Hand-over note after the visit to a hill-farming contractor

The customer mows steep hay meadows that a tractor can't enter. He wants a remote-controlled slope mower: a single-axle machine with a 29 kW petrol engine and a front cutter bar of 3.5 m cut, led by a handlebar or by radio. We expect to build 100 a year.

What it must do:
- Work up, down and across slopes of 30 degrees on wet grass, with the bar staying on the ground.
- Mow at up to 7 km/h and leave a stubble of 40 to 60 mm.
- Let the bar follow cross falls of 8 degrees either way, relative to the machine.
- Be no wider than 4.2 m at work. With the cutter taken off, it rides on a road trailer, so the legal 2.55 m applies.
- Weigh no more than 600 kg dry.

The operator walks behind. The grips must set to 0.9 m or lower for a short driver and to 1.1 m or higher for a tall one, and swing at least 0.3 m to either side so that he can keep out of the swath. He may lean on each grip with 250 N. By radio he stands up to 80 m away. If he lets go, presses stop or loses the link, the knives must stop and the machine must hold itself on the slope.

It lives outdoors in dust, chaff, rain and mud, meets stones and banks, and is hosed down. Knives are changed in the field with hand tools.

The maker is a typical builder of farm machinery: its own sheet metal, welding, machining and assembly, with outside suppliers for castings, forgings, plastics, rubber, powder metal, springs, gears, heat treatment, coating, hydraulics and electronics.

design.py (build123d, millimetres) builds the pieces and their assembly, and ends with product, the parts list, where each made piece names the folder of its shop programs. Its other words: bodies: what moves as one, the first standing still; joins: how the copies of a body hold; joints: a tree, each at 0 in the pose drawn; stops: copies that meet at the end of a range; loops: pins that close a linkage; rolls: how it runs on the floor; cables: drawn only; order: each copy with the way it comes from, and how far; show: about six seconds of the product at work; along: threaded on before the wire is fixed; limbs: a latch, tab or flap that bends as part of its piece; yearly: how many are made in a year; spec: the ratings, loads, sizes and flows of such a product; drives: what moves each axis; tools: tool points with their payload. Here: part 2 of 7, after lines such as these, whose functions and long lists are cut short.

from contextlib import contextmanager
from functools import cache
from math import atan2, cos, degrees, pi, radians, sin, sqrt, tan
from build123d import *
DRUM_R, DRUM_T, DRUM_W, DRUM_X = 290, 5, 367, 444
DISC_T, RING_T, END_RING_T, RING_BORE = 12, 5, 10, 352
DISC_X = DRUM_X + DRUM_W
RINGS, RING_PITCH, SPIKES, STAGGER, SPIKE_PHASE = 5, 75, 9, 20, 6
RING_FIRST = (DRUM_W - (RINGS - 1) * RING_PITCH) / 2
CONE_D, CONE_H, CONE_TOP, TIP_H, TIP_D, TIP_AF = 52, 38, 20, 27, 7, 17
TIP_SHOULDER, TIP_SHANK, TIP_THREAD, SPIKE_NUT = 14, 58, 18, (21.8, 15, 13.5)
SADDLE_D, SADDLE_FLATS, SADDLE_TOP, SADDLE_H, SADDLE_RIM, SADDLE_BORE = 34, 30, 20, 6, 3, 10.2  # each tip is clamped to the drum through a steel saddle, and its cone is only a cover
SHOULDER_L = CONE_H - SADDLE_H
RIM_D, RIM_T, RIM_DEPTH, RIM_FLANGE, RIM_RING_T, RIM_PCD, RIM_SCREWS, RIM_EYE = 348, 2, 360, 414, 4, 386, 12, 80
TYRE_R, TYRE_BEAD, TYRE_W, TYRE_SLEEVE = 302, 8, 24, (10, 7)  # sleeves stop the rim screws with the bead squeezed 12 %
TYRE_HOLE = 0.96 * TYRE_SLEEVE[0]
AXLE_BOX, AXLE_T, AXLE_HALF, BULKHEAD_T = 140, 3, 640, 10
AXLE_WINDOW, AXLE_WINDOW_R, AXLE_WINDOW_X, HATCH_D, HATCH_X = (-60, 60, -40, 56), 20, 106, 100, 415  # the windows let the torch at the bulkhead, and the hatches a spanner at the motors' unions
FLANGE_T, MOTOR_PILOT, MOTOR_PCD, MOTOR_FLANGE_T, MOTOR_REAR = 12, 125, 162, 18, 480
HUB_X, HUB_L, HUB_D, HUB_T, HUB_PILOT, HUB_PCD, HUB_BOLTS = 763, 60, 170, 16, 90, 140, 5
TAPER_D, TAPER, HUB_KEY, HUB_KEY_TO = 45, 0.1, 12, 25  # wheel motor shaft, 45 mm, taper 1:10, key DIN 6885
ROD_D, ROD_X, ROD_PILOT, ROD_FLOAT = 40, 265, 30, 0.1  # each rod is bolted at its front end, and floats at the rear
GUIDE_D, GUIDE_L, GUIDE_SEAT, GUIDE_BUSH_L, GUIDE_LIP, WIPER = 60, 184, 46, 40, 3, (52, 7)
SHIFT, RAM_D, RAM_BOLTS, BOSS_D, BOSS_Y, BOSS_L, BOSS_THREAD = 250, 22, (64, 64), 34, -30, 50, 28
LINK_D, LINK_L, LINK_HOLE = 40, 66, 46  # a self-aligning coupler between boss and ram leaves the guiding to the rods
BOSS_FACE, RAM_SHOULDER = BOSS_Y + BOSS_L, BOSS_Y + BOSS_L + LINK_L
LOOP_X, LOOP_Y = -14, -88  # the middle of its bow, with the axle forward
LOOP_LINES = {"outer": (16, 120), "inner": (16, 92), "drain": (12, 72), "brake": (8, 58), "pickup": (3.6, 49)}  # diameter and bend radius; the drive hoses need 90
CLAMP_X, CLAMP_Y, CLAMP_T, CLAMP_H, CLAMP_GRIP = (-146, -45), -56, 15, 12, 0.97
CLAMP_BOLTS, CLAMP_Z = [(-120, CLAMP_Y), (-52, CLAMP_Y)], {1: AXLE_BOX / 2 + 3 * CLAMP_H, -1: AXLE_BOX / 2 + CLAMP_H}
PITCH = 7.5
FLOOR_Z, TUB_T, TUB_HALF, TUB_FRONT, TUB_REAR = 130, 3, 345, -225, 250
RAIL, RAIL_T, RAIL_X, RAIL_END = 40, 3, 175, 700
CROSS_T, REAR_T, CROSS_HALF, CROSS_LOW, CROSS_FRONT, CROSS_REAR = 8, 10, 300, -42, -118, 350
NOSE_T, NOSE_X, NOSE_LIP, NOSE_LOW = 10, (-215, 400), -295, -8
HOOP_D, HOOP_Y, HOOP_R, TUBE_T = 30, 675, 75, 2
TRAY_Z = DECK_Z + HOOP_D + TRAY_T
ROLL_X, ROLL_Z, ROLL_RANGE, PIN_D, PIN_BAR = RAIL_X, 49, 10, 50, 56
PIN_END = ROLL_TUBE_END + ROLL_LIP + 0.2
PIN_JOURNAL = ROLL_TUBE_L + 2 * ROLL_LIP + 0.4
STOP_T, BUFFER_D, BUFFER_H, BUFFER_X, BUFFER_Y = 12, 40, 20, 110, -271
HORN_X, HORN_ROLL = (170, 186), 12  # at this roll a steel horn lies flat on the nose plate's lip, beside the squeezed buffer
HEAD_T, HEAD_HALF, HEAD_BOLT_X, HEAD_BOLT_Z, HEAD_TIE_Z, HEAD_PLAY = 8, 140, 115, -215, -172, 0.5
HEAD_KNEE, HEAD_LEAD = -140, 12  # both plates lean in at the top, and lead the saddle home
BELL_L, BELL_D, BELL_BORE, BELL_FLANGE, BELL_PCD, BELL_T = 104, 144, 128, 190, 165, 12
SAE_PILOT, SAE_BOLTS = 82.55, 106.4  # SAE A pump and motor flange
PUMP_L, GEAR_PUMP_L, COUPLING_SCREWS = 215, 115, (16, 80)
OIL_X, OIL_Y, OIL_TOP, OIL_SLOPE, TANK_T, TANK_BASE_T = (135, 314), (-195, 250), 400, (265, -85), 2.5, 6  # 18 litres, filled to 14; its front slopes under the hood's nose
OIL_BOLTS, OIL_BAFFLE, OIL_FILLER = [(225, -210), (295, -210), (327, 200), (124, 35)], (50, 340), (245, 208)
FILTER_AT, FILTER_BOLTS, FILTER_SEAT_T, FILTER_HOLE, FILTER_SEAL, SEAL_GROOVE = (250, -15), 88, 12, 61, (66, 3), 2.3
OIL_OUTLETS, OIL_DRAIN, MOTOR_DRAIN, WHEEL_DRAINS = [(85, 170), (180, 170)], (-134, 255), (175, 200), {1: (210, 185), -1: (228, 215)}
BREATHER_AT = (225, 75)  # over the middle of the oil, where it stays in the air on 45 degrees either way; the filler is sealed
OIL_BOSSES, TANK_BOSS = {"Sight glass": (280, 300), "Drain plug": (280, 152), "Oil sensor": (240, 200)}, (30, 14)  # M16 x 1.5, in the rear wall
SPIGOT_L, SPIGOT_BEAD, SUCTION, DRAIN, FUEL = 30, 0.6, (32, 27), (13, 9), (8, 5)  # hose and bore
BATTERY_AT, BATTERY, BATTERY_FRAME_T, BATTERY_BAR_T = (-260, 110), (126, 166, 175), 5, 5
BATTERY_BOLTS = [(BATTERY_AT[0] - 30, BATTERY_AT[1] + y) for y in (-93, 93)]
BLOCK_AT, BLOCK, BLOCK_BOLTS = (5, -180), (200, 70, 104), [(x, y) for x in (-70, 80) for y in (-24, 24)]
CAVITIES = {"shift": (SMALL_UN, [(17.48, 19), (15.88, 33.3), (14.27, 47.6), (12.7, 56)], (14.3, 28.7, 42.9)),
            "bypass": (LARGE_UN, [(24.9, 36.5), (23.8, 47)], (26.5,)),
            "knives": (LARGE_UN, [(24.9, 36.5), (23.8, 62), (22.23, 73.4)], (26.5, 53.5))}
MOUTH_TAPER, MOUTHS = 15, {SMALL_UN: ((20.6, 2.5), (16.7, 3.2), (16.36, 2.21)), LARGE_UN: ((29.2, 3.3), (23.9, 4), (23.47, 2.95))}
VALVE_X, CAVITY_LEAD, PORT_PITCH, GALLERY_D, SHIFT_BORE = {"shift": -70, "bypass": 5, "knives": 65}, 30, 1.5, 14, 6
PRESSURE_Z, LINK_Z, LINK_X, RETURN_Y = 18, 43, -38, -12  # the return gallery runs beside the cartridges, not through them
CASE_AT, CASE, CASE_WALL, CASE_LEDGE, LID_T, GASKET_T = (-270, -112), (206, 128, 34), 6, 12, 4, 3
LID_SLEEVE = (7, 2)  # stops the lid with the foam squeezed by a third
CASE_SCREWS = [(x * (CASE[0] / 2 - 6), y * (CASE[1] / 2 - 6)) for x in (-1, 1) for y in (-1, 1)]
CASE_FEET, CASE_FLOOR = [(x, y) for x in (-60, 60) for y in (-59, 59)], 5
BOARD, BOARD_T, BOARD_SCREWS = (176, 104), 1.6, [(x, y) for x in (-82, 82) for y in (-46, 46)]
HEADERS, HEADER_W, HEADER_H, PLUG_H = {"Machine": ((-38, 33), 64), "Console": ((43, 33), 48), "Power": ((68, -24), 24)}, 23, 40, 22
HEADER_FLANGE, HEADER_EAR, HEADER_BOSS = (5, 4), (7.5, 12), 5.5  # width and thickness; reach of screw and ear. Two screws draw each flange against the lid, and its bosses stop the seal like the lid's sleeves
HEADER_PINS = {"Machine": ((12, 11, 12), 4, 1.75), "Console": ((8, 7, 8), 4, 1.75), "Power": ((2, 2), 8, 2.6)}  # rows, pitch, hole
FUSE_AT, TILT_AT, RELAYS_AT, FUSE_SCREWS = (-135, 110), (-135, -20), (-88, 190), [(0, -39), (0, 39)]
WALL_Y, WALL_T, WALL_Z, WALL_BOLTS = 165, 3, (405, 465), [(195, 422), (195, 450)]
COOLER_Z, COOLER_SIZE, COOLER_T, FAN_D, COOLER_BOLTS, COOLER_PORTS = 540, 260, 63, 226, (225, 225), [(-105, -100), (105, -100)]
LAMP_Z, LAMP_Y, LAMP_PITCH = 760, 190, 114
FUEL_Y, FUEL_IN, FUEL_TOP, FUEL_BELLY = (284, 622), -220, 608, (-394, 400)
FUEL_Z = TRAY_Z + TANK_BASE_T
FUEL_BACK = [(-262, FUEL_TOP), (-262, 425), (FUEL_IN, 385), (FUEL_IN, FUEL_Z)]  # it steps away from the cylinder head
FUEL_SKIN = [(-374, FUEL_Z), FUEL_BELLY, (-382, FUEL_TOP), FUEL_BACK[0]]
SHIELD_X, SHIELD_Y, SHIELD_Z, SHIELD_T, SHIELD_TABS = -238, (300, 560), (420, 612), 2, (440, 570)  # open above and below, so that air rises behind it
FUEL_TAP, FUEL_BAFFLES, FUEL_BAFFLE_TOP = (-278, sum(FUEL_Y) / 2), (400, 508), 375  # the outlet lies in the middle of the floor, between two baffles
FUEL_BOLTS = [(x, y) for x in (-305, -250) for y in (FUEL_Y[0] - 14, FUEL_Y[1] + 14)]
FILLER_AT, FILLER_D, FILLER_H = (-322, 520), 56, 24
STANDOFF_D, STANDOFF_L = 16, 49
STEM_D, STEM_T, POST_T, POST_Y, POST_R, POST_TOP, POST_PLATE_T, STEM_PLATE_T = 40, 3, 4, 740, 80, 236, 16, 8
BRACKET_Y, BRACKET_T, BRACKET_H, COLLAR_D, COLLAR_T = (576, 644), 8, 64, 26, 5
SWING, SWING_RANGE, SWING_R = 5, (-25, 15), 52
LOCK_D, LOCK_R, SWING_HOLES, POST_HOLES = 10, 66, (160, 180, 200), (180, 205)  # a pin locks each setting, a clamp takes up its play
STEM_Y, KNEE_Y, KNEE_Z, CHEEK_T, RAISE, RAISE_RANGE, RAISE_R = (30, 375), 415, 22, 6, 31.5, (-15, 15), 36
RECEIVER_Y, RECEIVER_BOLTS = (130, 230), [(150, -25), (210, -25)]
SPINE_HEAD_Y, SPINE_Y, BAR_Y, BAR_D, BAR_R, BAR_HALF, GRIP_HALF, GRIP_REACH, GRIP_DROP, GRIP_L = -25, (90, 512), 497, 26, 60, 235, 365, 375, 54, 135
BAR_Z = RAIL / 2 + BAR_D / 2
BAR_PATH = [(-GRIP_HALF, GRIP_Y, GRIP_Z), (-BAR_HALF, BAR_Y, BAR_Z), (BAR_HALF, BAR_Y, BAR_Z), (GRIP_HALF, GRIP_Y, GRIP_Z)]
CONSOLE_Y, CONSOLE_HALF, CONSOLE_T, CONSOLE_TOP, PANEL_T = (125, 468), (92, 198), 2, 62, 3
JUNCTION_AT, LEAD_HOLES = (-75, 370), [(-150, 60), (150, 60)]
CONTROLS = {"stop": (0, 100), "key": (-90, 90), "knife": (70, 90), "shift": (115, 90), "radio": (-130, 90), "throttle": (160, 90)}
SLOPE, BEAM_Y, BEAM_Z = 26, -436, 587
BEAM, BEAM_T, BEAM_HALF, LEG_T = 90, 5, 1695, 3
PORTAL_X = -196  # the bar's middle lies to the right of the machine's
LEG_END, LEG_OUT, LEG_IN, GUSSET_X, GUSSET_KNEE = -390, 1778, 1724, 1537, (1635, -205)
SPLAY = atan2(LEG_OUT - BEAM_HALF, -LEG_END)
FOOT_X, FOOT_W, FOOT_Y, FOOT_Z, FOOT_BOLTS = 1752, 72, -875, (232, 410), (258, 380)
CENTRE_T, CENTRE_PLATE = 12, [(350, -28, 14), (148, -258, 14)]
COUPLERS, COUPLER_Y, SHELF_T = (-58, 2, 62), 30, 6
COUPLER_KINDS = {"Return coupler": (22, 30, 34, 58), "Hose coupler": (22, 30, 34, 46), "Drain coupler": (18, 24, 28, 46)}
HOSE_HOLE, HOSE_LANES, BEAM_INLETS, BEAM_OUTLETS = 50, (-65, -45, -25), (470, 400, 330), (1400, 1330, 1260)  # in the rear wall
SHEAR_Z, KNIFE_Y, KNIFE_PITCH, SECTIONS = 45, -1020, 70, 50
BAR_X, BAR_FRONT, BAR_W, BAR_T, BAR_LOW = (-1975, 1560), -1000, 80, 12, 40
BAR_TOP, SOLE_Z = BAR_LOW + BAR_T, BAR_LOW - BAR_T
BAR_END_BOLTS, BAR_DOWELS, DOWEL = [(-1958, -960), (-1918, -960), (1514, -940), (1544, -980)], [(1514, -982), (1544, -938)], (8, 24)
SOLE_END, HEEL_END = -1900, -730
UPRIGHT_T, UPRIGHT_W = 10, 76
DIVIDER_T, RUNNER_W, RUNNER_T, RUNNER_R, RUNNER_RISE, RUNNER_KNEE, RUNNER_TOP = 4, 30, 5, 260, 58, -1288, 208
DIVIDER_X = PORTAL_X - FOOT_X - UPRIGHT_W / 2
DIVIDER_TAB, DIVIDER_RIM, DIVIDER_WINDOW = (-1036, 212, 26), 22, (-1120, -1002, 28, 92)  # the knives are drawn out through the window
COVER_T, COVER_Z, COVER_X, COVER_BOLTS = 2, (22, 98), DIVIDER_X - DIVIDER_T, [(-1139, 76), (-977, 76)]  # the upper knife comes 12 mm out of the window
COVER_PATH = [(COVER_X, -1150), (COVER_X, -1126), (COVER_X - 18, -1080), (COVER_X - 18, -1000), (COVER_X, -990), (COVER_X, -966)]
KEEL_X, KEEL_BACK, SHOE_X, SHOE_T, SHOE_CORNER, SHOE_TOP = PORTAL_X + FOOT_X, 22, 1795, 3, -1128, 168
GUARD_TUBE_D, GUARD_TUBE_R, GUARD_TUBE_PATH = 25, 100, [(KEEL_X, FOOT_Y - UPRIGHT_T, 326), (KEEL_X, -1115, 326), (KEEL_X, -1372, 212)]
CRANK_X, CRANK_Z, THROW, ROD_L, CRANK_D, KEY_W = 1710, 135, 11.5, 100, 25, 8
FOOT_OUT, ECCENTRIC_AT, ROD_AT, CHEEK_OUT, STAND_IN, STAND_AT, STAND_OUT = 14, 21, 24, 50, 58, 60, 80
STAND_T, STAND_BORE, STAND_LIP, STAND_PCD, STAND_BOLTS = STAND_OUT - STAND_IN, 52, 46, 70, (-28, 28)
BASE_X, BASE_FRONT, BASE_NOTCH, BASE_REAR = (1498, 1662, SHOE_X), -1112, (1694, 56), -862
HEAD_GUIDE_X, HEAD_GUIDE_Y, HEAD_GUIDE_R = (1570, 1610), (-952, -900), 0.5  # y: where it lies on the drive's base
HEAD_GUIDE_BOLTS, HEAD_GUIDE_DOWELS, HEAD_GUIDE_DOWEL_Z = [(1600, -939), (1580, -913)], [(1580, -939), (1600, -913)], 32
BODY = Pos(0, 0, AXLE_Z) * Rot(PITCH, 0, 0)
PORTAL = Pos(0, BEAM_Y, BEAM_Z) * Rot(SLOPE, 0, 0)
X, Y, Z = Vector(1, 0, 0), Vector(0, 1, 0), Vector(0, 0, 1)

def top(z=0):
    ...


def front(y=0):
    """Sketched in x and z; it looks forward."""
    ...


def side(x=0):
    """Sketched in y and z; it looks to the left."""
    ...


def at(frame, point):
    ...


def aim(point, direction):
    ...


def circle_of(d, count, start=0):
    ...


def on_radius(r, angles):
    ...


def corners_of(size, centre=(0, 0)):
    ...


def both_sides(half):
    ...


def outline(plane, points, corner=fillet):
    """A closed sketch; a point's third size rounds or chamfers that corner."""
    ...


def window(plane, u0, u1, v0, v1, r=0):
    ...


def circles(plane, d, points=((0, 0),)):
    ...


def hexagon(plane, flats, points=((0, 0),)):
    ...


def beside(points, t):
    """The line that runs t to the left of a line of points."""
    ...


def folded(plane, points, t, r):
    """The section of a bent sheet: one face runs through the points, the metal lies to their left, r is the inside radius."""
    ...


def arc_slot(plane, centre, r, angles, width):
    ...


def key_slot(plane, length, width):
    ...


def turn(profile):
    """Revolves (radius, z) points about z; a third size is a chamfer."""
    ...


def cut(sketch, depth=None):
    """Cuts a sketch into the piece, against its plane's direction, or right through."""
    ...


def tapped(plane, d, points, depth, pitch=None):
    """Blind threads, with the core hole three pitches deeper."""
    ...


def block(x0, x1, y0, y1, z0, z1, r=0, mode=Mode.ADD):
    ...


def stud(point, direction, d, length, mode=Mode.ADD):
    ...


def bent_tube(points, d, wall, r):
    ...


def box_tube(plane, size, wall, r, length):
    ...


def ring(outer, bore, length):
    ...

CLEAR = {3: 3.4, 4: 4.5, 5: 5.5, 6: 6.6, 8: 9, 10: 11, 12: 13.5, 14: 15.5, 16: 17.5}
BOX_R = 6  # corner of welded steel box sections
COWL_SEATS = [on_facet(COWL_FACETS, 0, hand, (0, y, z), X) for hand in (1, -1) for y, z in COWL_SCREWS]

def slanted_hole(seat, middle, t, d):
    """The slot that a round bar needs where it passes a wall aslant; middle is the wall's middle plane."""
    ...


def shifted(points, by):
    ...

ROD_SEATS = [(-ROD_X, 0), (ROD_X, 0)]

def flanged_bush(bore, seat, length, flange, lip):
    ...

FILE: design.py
def make_cooler_wall():
    """Ties the tub's sides together, and carries the oil cooler and the work lamps."""
    half = TUB_HALF - TUB_T
    with BuildPart() as part:
        extrude(folded(top(WALL_Z[0]), [(-half, 215), (-half, WALL_Y), (half, WALL_Y), (half, 215)], WALL_T, 6), amount=WALL_Z[1] - WALL_Z[0])
        extrude(outline(front(WALL_Y), both_sides([(300, WALL_Z[1]), (225, 540), (150, 690), (150, 720)])), amount=-WALL_T)
        extrude(folded(side(), [(210, LAMP_Z), (WALL_Y, LAMP_Z), (WALL_Y, 720)], WALL_T, 6), amount=150, both=True)
        cut(circles(front(), FAN_D + 4, [(0, COOLER_Z)]))
        cut(circles(front(), CLEAR[6], corners_of(COOLER_BOLTS, (0, COOLER_Z))))
        cut(window(front(), -110, 110, 685, 735, 15))
        cut(circles(top(LAMP_Z), CLEAR[6], [(k * LAMP_PITCH, LAMP_Y) for k in (-1, 0, 1)]), WALL_T)
        cut(circles(side(), CLEAR[8], WALL_BOLTS))
    return part.part


# ---------------------------------------------------------------- axle
AXLE_WINDOWS, HATCHES = [(hand * AXLE_WINDOW_X, 0) for hand in (1, -1)], [(hand * HATCH_X, 0) for hand in (1, -1)]


def axle_window(x):
    return window(top(AXLE_BOX / 2).shift_origin((x, 0, AXLE_BOX / 2)), *AXLE_WINDOW, AXLE_WINDOW_R)


def make_axle_beam():
    with BuildPart() as part:
        box_tube(side(-AXLE_HALF), AXLE_BOX, AXLE_T, BOX_R, 2 * AXLE_HALF)
        cut(circles(front(), GUIDE_D + 0.4, ROD_SEATS))
        stud((0, 0, 0), Y, LINK_HOLE, AXLE_BOX, Mode.SUBTRACT)
        cut(circles(top(AXLE_BOX / 2), CLEAR[6], CLAMP_BOLTS), AXLE_T)
        for x, _ in AXLE_WINDOWS:
            cut(axle_window(x), AXLE_T)
        cut(circles(top(AXLE_T - AXLE_BOX / 2), HATCH_D, HATCHES), AXLE_T)
    return part.part


def make_axle_bulkhead():
    """Takes the ram's force from the boss into the beam's roof, floor and front wall. The left motor's lines pass behind it."""
    half, slot = AXLE_BOX / 2 - AXLE_T - 0.2, BOSS_D / 2 + 0.1
    with BuildPart() as part:
        extrude(outline(side(), [(-half, -half, BOX_R), (BOSS_FACE - 5, -half), (BOSS_FACE - 5, half), (-half, half, BOX_R)]), amount=BULKHEAD_T / 2, both=True)
        cut(window(side(), BOSS_Y, AXLE_BOX, -slot, slot))
    return part.part


def make_hose_clamp():
    """Two of these, face to face at z = 0, squeeze one layer of the loop."""
    with BuildPart() as part:
        block(*CLAMP_X, -CLAMP_T / 2, CLAMP_T / 2, -CLAMP_H, 0)
        for d, r in LOOP_LINES.values():
            cut(circles(front(), CLAMP_GRIP * d, [(LOOP_X - r, 0)]))
        cut(circles(top(), CLEAR[6], [(x, 0) for x, _ in CLAMP_BOLTS]))
    return part.part


GUIDE_SINK = GUIDE_LIP + WIPER[1]


def make_guide_tube():
    """At each end a seat for the bush, and a wider one for its flange and the wiper."""
    r, seat, deep = GUIDE_D / 2, GUIDE_SEAT / 2, GUIDE_SINK + GUIDE_BUSH_L + 2
    end = [(seat - 1, deep), (seat, deep), (seat, GUIDE_SINK, 0.7), (WIPER[0] / 2, GUIDE_SINK), (WIPER[0] / 2, 0, 0.5), (r, 0, 1)]
    with BuildPart() as part:
        turn([*end, *((u, GUIDE_L - z, *more) for u, z, *more in reversed(end))])
    return part.part


ROD_L_PILOT, ROD_LENGTH = CROSS_T - 0.5, CROSS_REAR + REAR_T + 4 - CROSS_FRONT


def make_guide_rod():
    r, pilot = ROD_D / 2, ROD_PILOT / 2 - 0.02
    with BuildPart() as part:
        turn([(0, -ROD_L_PILOT), (pilot, -ROD_L_PILOT, 1), (pilot, 0), (r, 0, 1), (r, ROD_LENGTH, 1), (0, ROD_LENGTH)])
        tapped(Plane((0, 0, -ROD_L_PILOT), z_dir=-Z), 16, [(0, 0)], 28)
    return part.part


def make_ram_boss():
    with BuildPart() as part:
        turn([(0, 0), (BOSS_D / 2, 0, 1), (BOSS_D / 2, BOSS_L, 1), (0, BOSS_L)])
        tapped(top(BOSS_L), 16, [(0, 0)], BOSS_THREAD)
    return part.part


def make_motor_flange():
    with BuildPart() as part:
        extrude(window(top(), -80, 80, -80, 80, 18), amount=FLANGE_T)
        cut(circles(top(), MOTOR_PILOT + 0.4))
        cut(circles(top(), 12, circle_of(MOTOR_PCD, 4, 45)))
    return part.part


def make_hub():
    flange = DISC_X - HUB_X
    with BuildPart() as part:
        turn([(TAPER_D / 2, 0), (40, 0, 1), (40, flange - HUB_T), (HUB_D / 2, flange - HUB_T, 1), (HUB_D / 2, flange, 1), (HUB_PILOT / 2, flange),
              (HUB_PILOT / 2, HUB_L, 1), ((TAPER_D - TAPER * HUB_L) / 2, HUB_L)])
        cut(window(top(), 0, HUB_KEY_TO, -HUB_KEY / 2, HUB_KEY / 2))
        cut(circles(top(), 14, circle_of(HUB_PCD, HUB_BOLTS)))
    return part.part


# ---------------------------------------------------------------- rollers
SPIKE_HOLE = 10.5
SPIKE_SEATS = [(STAGGER * k + 360 * j / SPIKES, RING_FIRST + RING_PITCH * k) for k in range(RINGS) for j in range(SPIKES)]


def spike_place(angle, z):
    return Plane((DRUM_R * cos(radians(angle)), DRUM_R * sin(radians(angle)), z), x_dir=Z, z_dir=(cos(radians(angle)), sin(radians(angle)), 0))


def make_drum_shell():
    with BuildPart() as part:
        add(ring(2 * DRUM_R, 2 * (DRUM_R - DRUM_T), DRUM_W))
        add([Solid.make_cylinder(SPIKE_HOLE / 2, 2 * DRUM_T, spike_place(*seat).offset(-1.5 * DRUM_T)) for seat in SPIKE_SEATS], mode=Mode.SUBTRACT)
    return part.part


def make_drum_disc():
    with BuildPart() as part:
        add(ring(2 * DRUM_R - 6, HUB_PILOT + 0.4, DISC_T))
        cut(circles(top(), CLEAR[14], circle_of(HUB_PCD, HUB_BOLTS)))
        cut(circles(top(), 80, circle_of(430, 2 * HUB_BOLTS)))
    return part.part


def make_drum_ring(t=RING_T):
    return ring(2 * (DRUM_R - DRUM_T) - 0.4, RING_BORE, t)


def make_drum_end_ring():
    with BuildPart() as part:
        add(make_drum_ring(END_RING_T))
        cut(circles(top(), 6, circle_of(RIM_PCD, RIM_SCREWS)))
    return part.part


def make_rim_barrel():
    return ring(RIM_D, RIM_D - 2 * RIM_T, RIM_DEPTH)


def make_rim_floor():
    return ring(RIM_D - 2 * RIM_T - 0.2, RIM_EYE, RIM_T)


def make_rim_ring():
    with BuildPart() as part:
        add(ring(RIM_FLANGE, RIM_D + 0.4, RIM_RING_T))
        cut(circles(top(), CLEAR[6], circle_of(RIM_PCD, RIM_SCREWS)))
    return part.part


TYRE_OUTSIDE = [(RING_BORE / 2, TYRE_BEAD), (RIM_FLANGE / 2 + 4, TYRE_BEAD, 4), (232, TYRE_W, 25), (284, TYRE_W, 22), (TYRE_R, 0)]
TYRE_INSIDE = [(DRUM_R - 8, 0), (272, TYRE_W - 8, 10), (236, TYRE_W - 8, 15), (214, 0), (RING_BORE / 2, 0)]


def make_tyre():
    with BuildPart() as part:
        revolve(outline(Plane.XZ, TYRE_OUTSIDE + TYRE_INSIDE), Axis.Z)
        cut(circles(top(), TYRE_HOLE, circle_of(RIM_PCD, RIM_SCREWS)))
    return part.part


CONE_OUTSIDE = [(CONE_D / 2, -3), (CONE_D / 2 - 0.12, 3), (17, 16, 15), (CONE_TOP / 2, CONE_H)]
CONE_INSIDE = [(TIP_SHOULDER / 2 + 0.2, CONE_H), (TIP_SHOULDER / 2 + 0.3, CONE_H - 4), (13.6, 14.5), (22.3, 1.5, 2), (22.5, -3)]


def drum_surface():
    return circles(side(-60), 2 * DRUM_R, [(0, -DRUM_R)])


def make_spike_cone():
    with BuildPart() as part:
        revolve(outline(Plane.XZ, CONE_OUTSIDE + CONE_INSIDE), Axis.Z)
        extrude(drum_surface(), amount=120, mode=Mode.SUBTRACT)
    return part.part


SADDLE_PROFILE = [(0, -1), (SADDLE_D / 2, -1), (SADDLE_D / 2, SADDLE_RIM), (SADDLE_FLATS / 2 - 0.3, SADDLE_RIM), (SADDLE_TOP / 2, SADDLE_H), (0, SADDLE_H)]


def saddle_plan(z):
    """Its flats lie across the drum's axis, and show the fitter how it goes on."""
    return circles(top(z), SADDLE_D) & window(top(z), -SADDLE_FLATS / 2, SADDLE_FLATS / 2, -SADDLE_D, SADDLE_D)


def make_spike_saddle():
    """Hollowed to the drum, and widest the way the spike pulls."""
    with BuildPart() as part:
        turn(SADDLE_PROFILE)
        extrude(saddle_plan(-1), amount=2 * SADDLE_H, mode=Mode.INTERSECT)
        extrude(drum_surface(), amount=120, mode=Mode.SUBTRACT)
        cut(circles(top(), SADDLE_BORE))
    return part.part


TIP_HEX = 7


def make_spike_tip():
    with BuildPart() as part:
        turn([(0, -TIP_SHANK), (5, -TIP_SHANK), (5, -SHOULDER_L), (TIP_SHOULDER / 2, -SHOULDER_L), (TIP_SHOULDER / 2, 0), (TIP_AF / 2, 0), (TIP_AF / 2, TIP_HEX),
              (TIP_AF / 2 - 0.5, TIP_HEX), (TIP_D / 2, TIP_H), (0, TIP_H)])
        extrude(hexagon(top(), TIP_AF + 0.2), amount=TIP_HEX)
    return part.part


# ---------------------------------------------------------------- power pack, tanks and controls
def make_bell_housing():
    with BuildPart() as part:
        turn([(BELL_BORE / 2, 0, 1), (BELL_FLANGE / 2, 0, 1), (BELL_FLANGE / 2, BELL_T, 1), (BELL_D / 2, BELL_T), (BELL_D / 2, BELL_L, 2),
              (SAE_PILOT / 2, BELL_L, 1), (SAE_PILOT / 2, BELL_L - 16), (BELL_BORE / 2, BELL_L - 16)])
        cut(circles(top(), CLEAR[10], circle_of(BELL_PCD, 4, 45)))
        cut(circles(top(), 10, circle_of(SAE_BOLTS, 2)))
        stud((0, 0, COUPLING_SCREWS[1]), X, 14, BELL_D, Mode.SUBTRACT)  # for the coupling's set screw
    return part.part


def make_fuel_tank_skin():
    with BuildPart() as part:
        extrude(folded(front(FUEL_Y[1]), FUEL_SKIN[::-1], TANK_T, 8), amount=FUEL_Y[1] - FUEL_Y[0])
        cut(circles(top(FUEL_TOP), FILLER_D + 0.4, [FILLER_AT]), TANK_T)
    return part.part


def make_fuel_tank_back():
    with BuildPart() as part:
        extrude(folded(front(FUEL_Y[1]), FUEL_BACK, TANK_T, 8), amount=FUEL_Y[1] - FUEL_Y[0])
    return part.part


def make_heat_shield():
    """It stands off the tank on four tabs."""
    (y0, y1), wall, r = SHIELD_Y, FUEL_BACK[0][0] + TANK_T, 3
    with BuildPart() as part:
        extrude(window(side(SHIELD_X), y0 + SHIELD_T + r, y1 - SHIELD_T - r, *SHIELD_Z), amount=-SHIELD_T)
        for z in SHIELD_TABS:
            extrude(folded(top(z), [(wall, y0), (SHIELD_X, y0), (SHIELD_X, y1), (wall, y1)], SHIELD_T, r), amount=20, dir=Z)
    return part.part


def make_fuel_tank_baffle():
    """Fuel runs slowly through the notch at its foot."""
    (x0, z0), (x1, z1) = beside([FUEL_BELLY, FUEL_SKIN[0]], TANK_T + 0.3)[::-1]
    x, slope = FUEL_TAP[0], (x1 - x0) / (z1 - z0)
    with BuildPart() as part:
        extrude(outline(front(), [(x0, FUEL_Z), (FUEL_IN, FUEL_Z), (FUEL_IN, FUEL_BAFFLE_TOP), (x0 + slope * (FUEL_BAFFLE_TOP - FUEL_Z), FUEL_BAFFLE_TOP)]), amount=TANK_T)
        cut(circles(front(), 12, [(x, FUEL_Z)]))
    return part.part


GAUGE_X, GAUGE_Z = -277, (205, 565)


def make_fuel_tank_end(holes=GAUGE_Z):
    foot, belly, shoulder, _ = FUEL_SKIN
    crown, knee, elbow, heel = FUEL_BACK
    with BuildPart() as part:
        extrude(outline(front(), [foot, (*belly, 8 + TANK_T), (*shoulder, 8 + TANK_T), crown, (*knee, 8 + TANK_T), (*elbow, 8), heel]), amount=TANK_T)
        cut(circles(front(), 14, [(GAUGE_X, z) for z in holes]))
    return part.part


def make_fuel_tank_front():
    return make_fuel_tank_end(GAUGE_Z[1:])


def make_fuel_tank_band():
    with BuildPart() as part:
        foot = Vector(FUEL_SKIN[0]) + (Vector(FUEL_BELLY) - Vector(FUEL_SKIN[0])).normalized()
        extrude(folded(front(), [(foot.X, foot.Y), *FUEL_SKIN[1:]], TANK_T, 8 + TANK_T), amount=8, both=True)
    return part.part


def make_fuel_tank_base():
    with BuildPart() as part:
        block(-380, FUEL_IN + 8, FUEL_Y[0] - 27, FUEL_Y[1] + 27, TRAY_Z, FUEL_Z, 5)
        cut(circles(top(), 16, [FUEL_TAP]))
        cut(circles(top(), CLEAR[8], FUEL_BOLTS))
    return part.part


def make_filler_neck():
    with BuildPart() as part:
        turn([(24, -6), (FILLER_D / 2, -6, 0.5), (FILLER_D / 2, FILLER_H, 1), (24, FILLER_H, 0.5)])
    return part.part


OIL_Z = FLOOR_Z + TANK_BASE_T


OIL_SECTION = [(OIL_Y[1], OIL_Z), (OIL_Y[1], OIL_TOP), (OIL_SLOPE[1], OIL_TOP), (OIL_Y[0], OIL_SLOPE[0]), (OIL_Y[0], OIL_Z)]


def make_oil_tank_shell():
    with BuildPart() as part:
        extrude(folded(side(OIL_X[0] + TANK_T), OIL_SECTION, TANK_T, 8), amount=OIL_X[1] - OIL_X[0] - 2 * TANK_T)
        cut(circles(top(), FILTER_HOLE + 2, [FILTER_AT]))
        cut(circles(top(), FILLER_D + 0.4, [OIL_FILLER]))
        cut(circles(top(), 16, [BREATHER_AT]))
        cut(circles(front(OIL_Y[1] - TANK_T), 16, list(OIL_BOSSES.values())), TANK_T)
        cut(circles(front(OIL_Y[0]), DRAIN[1], [MOTOR_DRAIN]), TANK_T)
    return part.part


def make_oil_tank_baffle():
    """Stands between the return and both outlets; the oil passes it on the side away from them."""
    x0, x1, (y, z) = OIL_X[0] + TANK_T, OIL_X[1] - TANK_T, OIL_BAFFLE
    with BuildPart() as part:
        extrude(outline(front(y), [(x0, OIL_Z), (x1 - 60, OIL_Z), (x1 - 60, OIL_Z + 70, 15), (x1, OIL_Z + 70), (x1, z), (x0, z)]), amount=TANK_T)
    return part.part


def make_filter_seat():
    with BuildPart() as part:
        extrude(key_slot(top(), 116, 92), amount=FILTER_SEAT_T)
        cut(circles(top(), FILTER_HOLE))
        cut(circles(top(), 6, circle_of(FILTER_BOLTS, 2)))
    return part.part


def make_oil_tank_side():
    first, *corners, last = OIL_SECTION
    with BuildPart() as part:
        extrude(outline(side(), [first, *((*p, 8 + TANK_T) for p in corners), last]), amount=TANK_T)
    return part.part


def make_oil_tank_port_side():
    with BuildPart() as part:
        add(make_oil_tank_side())
        cut(circles(side(), SUCTION[1], OIL_OUTLETS))
        cut(circles(side(), 16, [OIL_DRAIN]))
        cut(circles(side(), FUEL[1], list(WHEEL_DRAINS.values())))
    return part.part


def make_spigot(hose, bore):
    """A weld spigot for a hose of that bore, with a bead for the clip."""
    r, neck = hose / 2, SPIGOT_L - 5
    with BuildPart() as part:
        turn([(bore / 2, 0), (r + 5, 0), (r + 5, 6, 0.5), (r, 6), (r, neck), (r + SPIGOT_BEAD, neck), (r + SPIGOT_BEAD, neck + 1), (r - 0.5, SPIGOT_L), (bore / 2, SPIGOT_L)])
    return part.part


def make_tank_boss():
    d, length = TANK_BOSS
    with BuildPart() as part:
        turn([(8, 0), (d / 2, 0, 0.5), (d / 2, length, 0.5), (8, length)])
    return part.part


def make_oil_tank_base():
    (x0, x1), (y0, y1) = (OIL_X[0] - 6, OIL_X[1] + 6), (OIL_Y[0] - 6, OIL_Y[1])
    with BuildPart() as part:
        block(x0, x1, y0, y1, FLOOR_Z, OIL_Z, 2)
        for x, y in OIL_BOLTS:
            block(x - 20 * (x > x1) - 9, x + 20 * (x < x0) + 9, y - 12, y + 12, FLOOR_Z, OIL_Z, 5)
        cut(circles(top(), CLEAR[8], OIL_BOLTS))
    return part.part


def make_battery_bar():
    with BuildPart() as part:
        block(-12, 12, -104, 104, 0, BATTERY_BAR_T, 4)
        cut(circles(top(), CLEAR[6], [(0, y - BATTERY_AT[1]) for _, y in BATTERY_BOLTS]))
    return part.part


def make_battery_frame():
    w, d, _ = BATTERY
    with BuildPart() as part:
        block(-w / 2 - 11, w / 2 + 11, -d / 2 - 20, d / 2 + 20, 0, BATTERY_FRAME_T, 12)
        cut(window(top(), -w / 2 - 0.2, w / 2 + 0.2, -d / 2 - 0.2, d / 2 + 0.2, 5))
        cut(circles(top(), CLEAR[6], [(x - BATTERY_AT[0], y - BATTERY_AT[1]) for x, y in BATTERY_BOLTS]))
    return part.part


SHIFT_B, SHIFT_P, SHIFT_A = (BLOCK[2] - depth for depth in CAVITIES["shift"][2])
RETURN_Z, MOTOR_Z = (BLOCK[2] - depth for depth in CAVITIES["knives"][2])
PORT_SIZES = {22: (16, 27, GALLERY_D), 14: (13, 19, SHIFT_BORE)}  # metric fine ports: depth, the stud's flats, the bore behind
# Each port: its thread, where its drilling ends, and the side that it opens to
BLOCK_PORTS = {"knife return": (22, (35, RETURN_Y, RETURN_Z), -Y), "knife motor": (22, (VALVE_X["knives"], 0, MOTOR_Z), -Y),
               "knife supply": (22, (VALVE_X["knives"], 0, PRESSURE_Z), -X), "cooler": (22, (LINK_X, RETURN_Y, RETURN_Z), Y),
               "shift supply": (14, (VALVE_X["shift"], 0, SHIFT_P), -X), "shift in": (14, (VALVE_X["shift"], 0, SHIFT_A), Y), "shift out": (14, (VALVE_X["shift"], 0, SHIFT_B), Y),
               "return plug": (22, (LINK_X, RETURN_Y, RETURN_Z), X), "link plug": (14, (LINK_X, 0, LINK_Z), -X), "riser plug": (14, (LINK_X, 0, LINK_Z), Z)}
NOSE_BORES = {"shift": (SHIFT_BORE, LINK_Z), "bypass": (GALLERY_D, PRESSURE_Z), "knives": (GALLERY_D, PRESSURE_Z)}


def port_mouth(name):
    _, end, out = BLOCK_PORTS[name]
    corner = Vector(0, 0, BLOCK[2] / 2) + out * abs(out.dot(Vector(BLOCK))) / 2
    return Vector(end) + out * (corner - Vector(end)).dot(out), out


def ring_seat(name):
    """Radius and depth of its corners: a taper, then 45 degrees down to the thread."""
    size = CAVITIES[name][0]
    wide, deep = MOUTHS[size][0]
    r = wide / 2 - deep * tan(radians(MOUTH_TAPER))
    return [(wide / 2, 0), (r, deep), (size[0] / 2, deep + r - size[0] / 2)]


def cavity(name):
    """Radius and depth of its corners; a cone leads the seals into each step."""
    (d, _, deep), steps, _ = CAVITIES[name]
    corners = [*ring_seat(name), (d / 2, deep), (steps[0][0] / 2, deep)]
    for (wide, depth), (narrow, _) in zip(steps, steps[1:]):
        corners += [(wide / 2, depth), (narrow / 2, depth + (wide - narrow) / 2 / tan(radians(CAVITY_LEAD)))]
    return [*corners, (steps[-1][0] / 2, steps[-1][1])]


def gallery(end, out, d, point=118):
    """A drilling that ends in the drill's point."""
    stud(end, out, d, BLOCK[0], Mode.SUBTRACT)
    with Locations(aim(end, -out)):
        Cone(d / 2, 0, d / 2 / tan(radians(point / 2)), align=(Align.CENTER, Align.CENTER, Align.MIN), mode=Mode.SUBTRACT)


def make_valve_block():
    """The knives' oil comes in below, and goes to the motor or through the bypass into the return gallery. The shift has its own supply, and shares that return."""
    w, d, h = BLOCK
    with BuildPart() as part:
        block(-w / 2, w / 2, -d / 2, d / 2, 0, h)
        for name, x in VALVE_X.items():
            corners, (bore, z) = cavity(name), NOSE_BORES[name]
            revolve(outline(Plane.XZ, [(x + r, h - depth) for r, depth in [(0, 0), *corners, (0, corners[-1][1])]]), Axis((x, 0, 0), Z), mode=Mode.SUBTRACT)
            gallery((x, 0, z), Z, bore, 140)
        for name, (size, end, out) in BLOCK_PORTS.items():
            tapped(Plane(port_mouth(name)[0], z_dir=out), size, [(0, 0)], PORT_SIZES[size][0], PORT_PITCH)
            gallery(end, out, PORT_SIZES[size][2])
        tapped(Plane((0, 0, 0), x_dir=X, z_dir=-Z), 8, BLOCK_BOLTS, 16)
    return part.part


def case_room(z):
    """The controller case's room, with a post in each corner."""
    x, y, post = CASE[0] / 2 - CASE_WALL, CASE[1] / 2 - CASE_WALL, 12
    quarter = [(x, y - post, 5), (x - 7, y - post + 5, 3), (x - 7, y, 5)]
    return outline(top(z), both_sides([*((u, -v, r) for u, v, r in reversed(quarter)), *quarter]))


def case_well():
    """Room for the pins under the board, which lies on four pads."""
    quarter = [(91, 39, 6), (76, 39, 4), (76, 54, 6)]
    return outline(top(CASE_LEDGE), both_sides([*((u, -v, r) for u, v, r in reversed(quarter)), *quarter]))


def make_controller_case():
    w, d, h = CASE
    with BuildPart() as part:
        block(-w / 2, w / 2, -d / 2, d / 2, 0, h, 6)
        cut(case_room(h), h - CASE_LEDGE)
        cut(case_well(), CASE_LEDGE - CASE_FLOOR)
        tapped(top(h), 4, CASE_SCREWS, 10)
        tapped(Plane((0, 0, 0), x_dir=X, z_dir=-Z), 4, CASE_FEET, 8.5)
        tapped(top(CASE_LEDGE), 3, BOARD_SCREWS, 7.5)
    return part.part


def header_screws(name, at=(0, 0)):
    return shifted([(hand * (HEADERS[name][1] / 2 + HEADER_EAR[0]), 0) for hand in (1, -1)], at)


LID_SCREWS = [p for name, (spot, _) in HEADERS.items() for p in header_screws(name, spot)]


def make_controller_lid():
    with BuildPart() as part:
        block(-CASE[0] / 2, CASE[0] / 2, -CASE[1] / 2, CASE[1] / 2, 0, LID_T, 6)
        cut(circles(top(), CLEAR[4], CASE_SCREWS))
        cut(circles(top(), CLEAR[3], LID_SCREWS))
        for (x, y), length in HEADERS.values():
            cut(window(top(), x - length / 2 - 1, x + length / 2 + 1, y - HEADER_W / 2 - 1, y + HEADER_W / 2 + 1, 4))
    return part.part


def make_controller_gasket():
    with BuildPart() as part:
        block(-CASE[0] / 2, CASE[0] / 2, -CASE[1] / 2, CASE[1] / 2, 0, GASKET_T, 6)
        cut(case_room(0))
        cut(circles(top(), LID_SLEEVE[0], CASE_SCREWS))
    return part.part


def header_pins(name):
    ((x, y), _), (rows, pitch, _) = HEADERS[name], HEADER_PINS[name]
    return [(x + pitch * (k - (count - 1) / 2), y + pitch * (j - (len(rows) - 1) / 2)) for j, count in enumerate(rows) for k in range(count)]


def make_controller_board():
    with BuildPart() as part:
        block(-BOARD[0] / 2, BOARD[0] / 2, -BOARD[1] / 2, BOARD[1] / 2, 0, BOARD_T)
        cut(circles(top(), 3.2, BOARD_SCREWS))
        for name, (_, _, d) in HEADER_PINS.items():
            cut(circles(top(), d, header_pins(name)))
    return part.part


# ---------------------------------------------------------------- handlebar
def make_stem_plate():
    with BuildPart() as part:
        extrude(outline(top(), [(-82, -48, 25), (72, -48, 35), (72, 55, 30), (32, 115, 10), (-32, 115, 10), (-82, 45, 30)]), amount=STEM_PLATE_T)
        cut(circles(top(), COLLAR_D + 0.3))
        cut(circles(top(), LOCK_D + 0.5, on_radius(LOCK_R, SWING_HOLES)))
        cut(arc_slot(top(), (0, 0), SWING_R, [-SWING - a for a in reversed(SWING_RANGE)], 12.3))
    return part.part


def make_pivot_collar():
    return flanged_bush(17, COLLAR_D, STEM_PLATE_T + 0.2, 40, COLLAR_T)


def make_stem_tube():
    return ring(STEM_D, STEM_D - 2 * STEM_T, STEM_Y[1] - STEM_Y[0])


def make_knee_cheek():
    with BuildPart() as part:
        extrude(outline(side(), [(-120, -14, 5), (0, -28, 30), (88, 4, 20), (60, 76, 25), (-30, 30, 30), (-120, 26, 5)]), amount=CHEEK_T)
        cut(circles(side(), CLEAR[16] - 1.2))
        cut(arc_slot(side(), (0, 0), RAISE_R, [RAISE + a for a in RAISE_RANGE], 12.3))
        cut(circles(side(), LOCK_D + 0.5, on_radius(LOCK_R, [RAISE + a for a in (0, *RAISE_RANGE)])))
    return part.part


def make_receiver_tab():
    with BuildPart() as part:
        extrude(outline(side(), [(RECEIVER_Y[0], STEM_PLATE_T), (RECEIVER_Y[0], -45, 8), (RECEIVER_Y[1], -45, 8), (RECEIVER_Y[1], STEM_PLATE_T)]), amount=1.5, both=True)
        cut(circles(side(), CLEAR[6], RECEIVER_BOLTS))
    return part.part


def make_spine():
    with BuildPart() as part:
        box_tube(front(SPINE_Y[1]), RAIL, RAIL_T, BOX_R, SPINE_Y[1] - SPINE_Y[0])
    return part.part

def make_spine_head():
    """Solid, so that bolt, clamp and pin don't crush it."""
    with BuildPart() as part:
        block(-RAIL / 2, RAIL / 2, SPINE_HEAD_Y, SPINE_Y[0], -RAIL / 2, RAIL / 2)
        cut(circles(side(), 16.5))
        cut(circles(side(), 12, [(RAISE_R, 0)]))
        cut(circles(side(), LOCK_D + 0.5, [(LOCK_R, 0)]))
    return part.part


def make_handle_tube():
    with BuildPart() as part:
        bent_tube(BAR_PATH, BAR_D, TUBE_T, BAR_R)
        stud((LEAD_HOLES[0][0], BAR_Y, BAR_Z), Z, 8, BAR_D, Mode.SUBTRACT)
    return part.part


def console_wall(hand):
    """The outside of one of the console's side walls."""
    start, end = (Vector(hand * x, y, -RAIL / 2 - CONSOLE_T) for x, y in zip(CONSOLE_HALF, CONSOLE_Y))
    return Plane(start, x_dir=end - start, z_dir=(end - start).cross(Z) * hand)


def make_console():
    low, inset = -RAIL / 2 - CONSOLE_T, 14
    with BuildPart() as part:
        edge = []
        for hand in (1, -1):
            wall = console_wall(hand)
            length = (CONSOLE_Y[1] - CONSOLE_Y[0]) / wall.x_dir.Y - inset * abs(wall.z_dir.Y) / wall.x_dir.Y
            across = Plane(wall.origin, x_dir=wall.z_dir, z_dir=wall.z_dir.cross(Z))
            extrude(folded(across, [(-inset, 0), (0, 0), (0, CONSOLE_TOP - low)], CONSOLE_T, 3), amount=length, dir=wall.x_dir)
            edge += [tuple(wall.origin - wall.z_dir * inset + wall.x_dir * s)[:2] for s in (0, length)][::hand]
        extrude(outline(top(low), edge), amount=CONSOLE_T)
        for p, n in COWL_SEATS:
            slanted_hole((p, n), console_wall(1 if p.X > 0 else -1).offset(-CONSOLE_T / 2), CONSOLE_T, STANDOFF_D)
        cut(circles(top(), CLEAR[4], shifted(FUSE_SCREWS, JUNCTION_AT)))
    return part.part


def make_control_panel():
    with BuildPart() as part:
        notch = RAIL / 2 + 0.2
        half = [(notch, RAIL / 2), (notch, -RAIL / 2 - CONSOLE_T), (CONSOLE_HALF[1] + 2, -RAIL / 2 - CONSOLE_T, 3), (CONSOLE_HALF[1] + 2, 92, 10), (150, 144, 10), (0, 153)]
        extrude(outline(front(CONSOLE_Y[1]), both_sides(half)), amount=-PANEL_T)
        cut(circles(front(), 22.3, [CONTROLS["stop"], CONTROLS["key"]]))
        cut(circles(front(), 12.3, [CONTROLS[name] for name in ("knife", "shift", "radio", "throttle")]))
        cut(circles(front(), 14, LEAD_HOLES))
    return part.part


# ---------------------------------------------------------------- implement head and portal
def roll_axis(y):
    """Height of the roll axis at y, in the portal's frame."""
    point = at(PORTAL.inverse() * BODY, (0, 0, ROLL_Z))
    return point.Z - (y - point.Y) * tan(radians(SLOPE - PITCH))


HEAD_FRONT, HEAD_REAR = HEAD_PLAY - BEAM, 0
PIN_L = PIN_END - at(BODY.inverse() * PORTAL, (0, HEAD_FRONT + HEAD_T, roll_axis(HEAD_FRONT + HEAD_T))).Y


def make_roll_pin():
    """Along z from its rear end; the front end is mitred to lie on the head's front plate."""
    with BuildPart() as part:
        turn([(0, 0), (PIN_D / 2 - 0.1, 0, 1), (PIN_D / 2 - 0.1, PIN_JOURNAL + STOP_T), (PIN_BAR / 2, PIN_JOURNAL + STOP_T), (PIN_BAR / 2, PIN_L + 20), (0, PIN_L + 20)])
        split(bisect_by=Plane((0, 0, PIN_L), z_dir=(0, -sin(radians(SLOPE - PITCH)), cos(radians(SLOPE - PITCH)))), keep=Keep.BOTTOM)
        tapped(Plane((0, 0, 0), z_dir=-Z), 16, [(0, 0)], 28)
    return part.part


def make_pin_washer():
    return ring(70, CLEAR[16], 8)


def make_stop_plate():
    """Each wing meets its buffer first; its horn then carries the machine's weight."""
    reach, lip = BUFFER_X + BUFFER_D / 2, FLOOR_Z + 2 - NOSE_T - ROLL_Z
    wing = (lip - BUFFER_H - reach * tan(radians(ROLL_RANGE))) * cos(radians(ROLL_RANGE))
    inner, outer = (Vector(x, lip).rotate(Axis.Z, -HORN_ROLL) for x in HORN_X)
    with BuildPart() as part:
        horn = [(outer.X, -8, 5), (outer.X, outer.Y), (inner.X, inner.Y), (inner.X - 5, wing, 5)]
        extrude(outline(front(), both_sides([(70, -42, 15), *horn, (BUFFER_X - BUFFER_D / 2 - 5, wing, 30), (28, 39, 15)])), amount=STOP_T)
        cut(circles(front(), PIN_D + 0.1))
    return part.part


def head_plate(low, face, inward):
    """It lies in front of y = 0; face is the side that the saddle slides on."""
    section = [(face, low - 1), (face, HEAD_KNEE), (face + inward * HEAD_LEAD, -BEAM)]
    extrude(folded(side(), section[::-inward], HEAD_T, 12), amount=2 * HEAD_HALF, both=True)
    rim = [(-HEAD_HALF, 0), (-HEAD_HALF, HEAD_BOLT_Z - 22, 15), (HEAD_BOLT_X, low, 20), (ROLL_X + 42, low, 30), (ROLL_X + 42, -205, 20), (HEAD_HALF, HEAD_TIE_Z + 12, 15), (HEAD_HALF, 0)]
    extrude(outline(front(), rim), amount=2 * BEAM, both=True, mode=Mode.INTERSECT)
    cut(circles(front(), CLEAR[16], HEAD_BOLTS))


HEAD_BOLTS = [(-HEAD_BOLT_X, HEAD_BOLT_Z), (HEAD_BOLT_X, HEAD_BOLT_Z)]


def make_head_front_plate():
    with BuildPart() as part:
        head_plate(-262, -HEAD_T, 1)
    return part.part


def make_head_rear_plate():
    tilt = radians(SLOPE - PITCH)
    with BuildPart() as part:
        head_plate(-295, 0, -1)
        cut(key_slot(front().shift_origin((ROLL_X, 0, roll_axis(HEAD_REAR - HEAD_T / 2))).rotated((0, 90, 0)), PIN_BAR / cos(tilt) + HEAD_T * tan(tilt) + 0.2, PIN_BAR + 0.4))
    return part.part


def make_head_sleeve():
    return ring(26, 18, HEAD_REAR - HEAD_FRONT - 2 * HEAD_T)


BEAM_HOLES = [(x - PORTAL_X, 14 * (k - 1) - BEAM / 2) for xs in (BEAM_INLETS, BEAM_OUTLETS) for k, x in enumerate(xs)]


def make_beam():
    with BuildPart() as part:
        box_tube(Plane((-BEAM_HALF - 40, -BEAM / 2, -BEAM / 2), x_dir=Y, z_dir=X), BEAM, BEAM_T, 0, 2 * BEAM_HALF + 80)
        for hand in (1, -1):
            split(bisect_by=Plane((hand * BEAM_HALF, 0, 0), z_dir=(hand * cos(SPLAY), sin(SPLAY), 0)), keep=Keep.BOTTOM)
        cut(circles(front(-BEAM_T), HOSE_HOLE, BEAM_HOLES), BEAM_T)
    return part.part


LEG_INSIDE = [(GUSSET_X, -BEAM), GUSSET_KNEE, (LEG_IN, LEG_END)]


def make_leg_skin():
    with BuildPart() as part:
        extrude(outline(top(), [LEG_INSIDE[0], (*GUSSET_KNEE, 9 + LEG_T), LEG_INSIDE[2], (LEG_OUT, LEG_END), (BEAM_HALF + BEAM * tan(SPLAY), -BEAM)]), amount=-LEG_T)
    return part.part


def make_leg_outer_wall():
    with BuildPart() as part:
        extrude(folded(top(), [(BEAM_HALF, 0), (LEG_OUT, LEG_END)], LEG_T, 0), amount=-BEAM)
    return part.part


def make_leg_inner_wall():
    end = Vector(LEG_INSIDE[2]) + (Vector(GUSSET_KNEE) - Vector(LEG_INSIDE[2])).normalized() * 1.5
    with BuildPart() as part:
        extrude(folded(top(), [tuple(end)[:2], GUSSET_KNEE, LEG_INSIDE[0]], LEG_T, 9), amount=-BEAM)
    return part.part


def make_foot():
    upper, lower = (tuple(at(PORTAL, (0, LEG_END, z)))[1:] for z in (3, -BEAM - 3))
    with BuildPart() as part:
        extrude(outline(side(), [upper, (FOOT_Y, FOOT_Z[1]), (FOOT_Y, FOOT_Z[0]), (FOOT_Y + 14, FOOT_Z[0]), lower]), amount=FOOT_W / 2, both=True)
        tapped(front(FOOT_Y), 12, [(0, z) for z in FOOT_BOLTS], 26)
    return part.part


def make_centre_plate():
    with BuildPart() as part:
        extrude(outline(front(), both_sides(CENTRE_PLATE)), amount=CENTRE_T)
        cut(circles(front(), CLEAR[16], HEAD_BOLTS))
    return part.part


def make_saddle_plate():
    """The centre plate's mate behind the beam."""
    with BuildPart() as part:
        extrude(outline(front(), both_sides([(142, -240, 14), (142, -28, 14)])), amount=CENTRE_T)
        cut(circles(front(), CLEAR[16], HEAD_BOLTS))
    return part.part


def make_coupler_shelf():
    with BuildPart() as part:
        extrude(outline(top(), [(-92, 0), (96, 0), (96, 54, 12), (-92, 54, 12)]), amount=-SHELF_T)
        for x, (d, *_) in zip(COUPLERS, COUPLER_KINDS.values()):
            cut(circles(top(), d + 0.5, [(x, COUPLER_Y)]))
    return part.part


# ---------------------------------------------------------------- divider and drive shoe
UPRIGHT_Y = FOOT_Y - UPRIGHT_T


def make_upright():
    with BuildPart() as part:
        extrude(outline(front(FOOT_Y), both_sides([(UPRIGHT_W / 2, BAR_LOW), (UPRIGHT_W / 2, FOOT_Z[1] - 4, 8)])), amount=UPRIGHT_T)
        cut(circles(front(), CLEAR[12], [(0, z) for z in FOOT_BOLTS]))
    return part.part


RUNNER_PATH = [(RUNNER_KNEE - RUNNER_TOP / tan(radians(RUNNER_RISE)), RUNNER_TOP), (RUNNER_KNEE, 0), (-895, 0)]
RUNNER_FACE = beside(RUNNER_PATH, RUNNER_T)


def make_runner():
    with BuildPart() as part:
        extrude(folded(side(), RUNNER_PATH, RUNNER_T, RUNNER_R), amount=RUNNER_W / 2, both=True)
    return part.part


def make_divider():
    """The upper rear corner is folded in to brace the upright; the sloping edge has a rim."""
    tip, knee, _ = RUNNER_FACE
    tab_y, tab_z, tab_angle = DIVIDER_TAB
    crest = Vector(0, tab_y - 30, 378)
    nose = Vector(0, tip[0], tip[1])
    slope = (crest - nose).normalized()
    with BuildPart() as part:
        points = [tip, (*knee, RUNNER_R), (FOOT_Y, RUNNER_T), (FOOT_Y, tab_z - 5), (tab_y - 14, tab_z - 5), (tab_y - 14, 392), (crest.Y + 8, 392), (crest.Y, crest.Z)]
        extrude(outline(side(), points), amount=-DIVIDER_T)
        tab_end = (UPRIGHT_Y - 2 - tab_y) * tan(radians(tab_angle)), UPRIGHT_Y - 2
        extrude(folded(top(tab_z), [(0, tab_y - 14), (0, tab_y), tab_end], DIVIDER_T, 6), amount=392 - tab_z)
        edge = Plane(nose + slope * 12, x_dir=X, z_dir=-slope)
        extrude(folded(edge, [(0, 0), (0, 8), (DIVIDER_RIM, 8)], DIVIDER_T, 5), amount=-(crest - nose).length + 30)
        cut(window(side(), *DIVIDER_WINDOW, 12))
        cut(circles(side(), CLEAR[8], COVER_BOLTS))
    return part.part


def make_knife_cover():
    """Its front leans, so that grass slides past; chaff falls out below."""
    with BuildPart() as part:
        extrude(folded(top(COVER_Z[0]), COVER_PATH, COVER_T, 3), amount=COVER_Z[1] - COVER_Z[0], dir=Z)
        cut(circles(side(), CLEAR[8], COVER_BOLTS))
    return part.part


def make_knife_cover_lid():
    fore, aft = beside(COVER_PATH, COVER_T)[2:4]
    with BuildPart() as part:
        extrude(outline(top(COVER_Z[1]), [COVER_PATH[4], (*aft, 5), (*fore, 5), COVER_PATH[1]]), amount=COVER_T, dir=Z)
    return part.part


def make_divider_sole():
    with BuildPart() as part:
        block(DIVIDER_X, SOLE_END, BAR_FRONT, BASE_REAR, SOLE_Z, BAR_LOW, 3)
        cut(circles(top(), 12, BAR_END_BOLTS[:2]))
    return part.part


def make_drive_base():
    x0, x1, x2 = BASE_X
    with BuildPart() as part:
        end, half = BASE_NOTCH  # the rockers and their pitmans swing in it
        bay = HEAD_GUIDE_X[1] + 8  # up to here it is deeper, for the head guide
        notch = [(BAR_X[1] + 2, BAR_FRONT), (BAR_X[1] + 2, HEAD_GUIDE_Y[0], 8), (bay, HEAD_GUIDE_Y[0], 6), (bay, KNIFE_Y + half, 4), (end, KNIFE_Y + half, 8), (end, KNIFE_Y - half, 8), (x1, KNIFE_Y - half, 4)]
        extrude(outline(top(SOLE_Z), [(x0, BASE_REAR, 6), (x0, BAR_FRONT, 6), *notch, (x1, BASE_FRONT, 6), (x2, BASE_FRONT), (x2, BASE_REAR)]), amount=BAR_T)
        cut(circles(top(), 12, BAR_END_BOLTS[2:]))
        cut(circles(top(), 10, HEAD_GUIDE_BOLTS))
        cut(circles(top(), CLEAR[10], STAND_FEET))
        cut(circles(top(), DOWEL[0], BAR_DOWELS + STAND_DOWELS + HEAD_GUIDE_DOWELS))
    return part.part


STAND_DOWELS = [(CRANK_X, KNIFE_Y + hand * (STAND_IN + STAND_T / 2)) for hand in (-1, 1)]
STAND_FEET = [(x + u, y) for u in STAND_BOLTS for x, y in STAND_DOWELS]
SHOE_NOSE = (-1320, 132)


def make_keel():
    """Stands on the runner, carries the drive's base and rises to the hoop."""
    tip, knee, _ = shifted(RUNNER_FACE, (KEEL_BACK, 0))
    start, end = (Vector(p[1:]) for p in GUARD_TUBE_PATH[1:])
    under = beside([tuple(start)[:2], tuple(end)[:2]], GUARD_TUBE_D / 2)
    along = (start - end).normalized()
    seat = [tuple(Vector(under[1]) + along * s)[:2] for s in (0, 75)]
    with BuildPart() as part:
        points = [tip, (*knee, RUNNER_R), (HEEL_END - 12, RUNNER_T), (HEEL_END - 12, RUNNER_T + 8), (BASE_REAR, SOLE_Z), (BAR_FRONT + 2, SOLE_Z), (BAR_FRONT - 6, 24), (BASE_FRONT, 24, 30), (*SHOE_NOSE, 15), seat[1], seat[0]]
        extrude(outline(side(), points), amount=DIVIDER_T / 2, both=True)
    return part.part


def make_heel():
    # Carries the runner on behind the portal's weight, so that the portal stands when it is taken off
    with BuildPart() as part:
        extrude(folded(side(), [(RUNNER_PATH[-1][0] + KEEL_BACK, 0), (HEEL_END, 0), (HEEL_END + 35, 20)], RUNNER_T, 10), amount=RUNNER_W / 2, both=True)
    return part.part


def make_guard_tube():
    with BuildPart() as part:
        bent_tube(GUARD_TUBE_PATH, GUARD_TUBE_D, TUBE_T, GUARD_TUBE_R)
    return part.part


def make_guard_tube_cap():
    with BuildPart() as part:
        extrude(circles(top(), GUARD_TUBE_D - 2 * TUBE_T - 0.2), amount=-TUBE_T)
    return part.part


SHOE_PATH = [(KEEL_X + DIVIDER_T / 2, SHOE_NOSE[0] - 6), (SHOE_X, SHOE_CORNER), (SHOE_X, BASE_REAR)]


def shoe_wall_plane():
    start, corner = (Vector(*p, 0) for p in SHOE_PATH[:2])
    return Plane(start, x_dir=corner - start, z_dir=(corner - start).cross(Z)), (corner - start).length
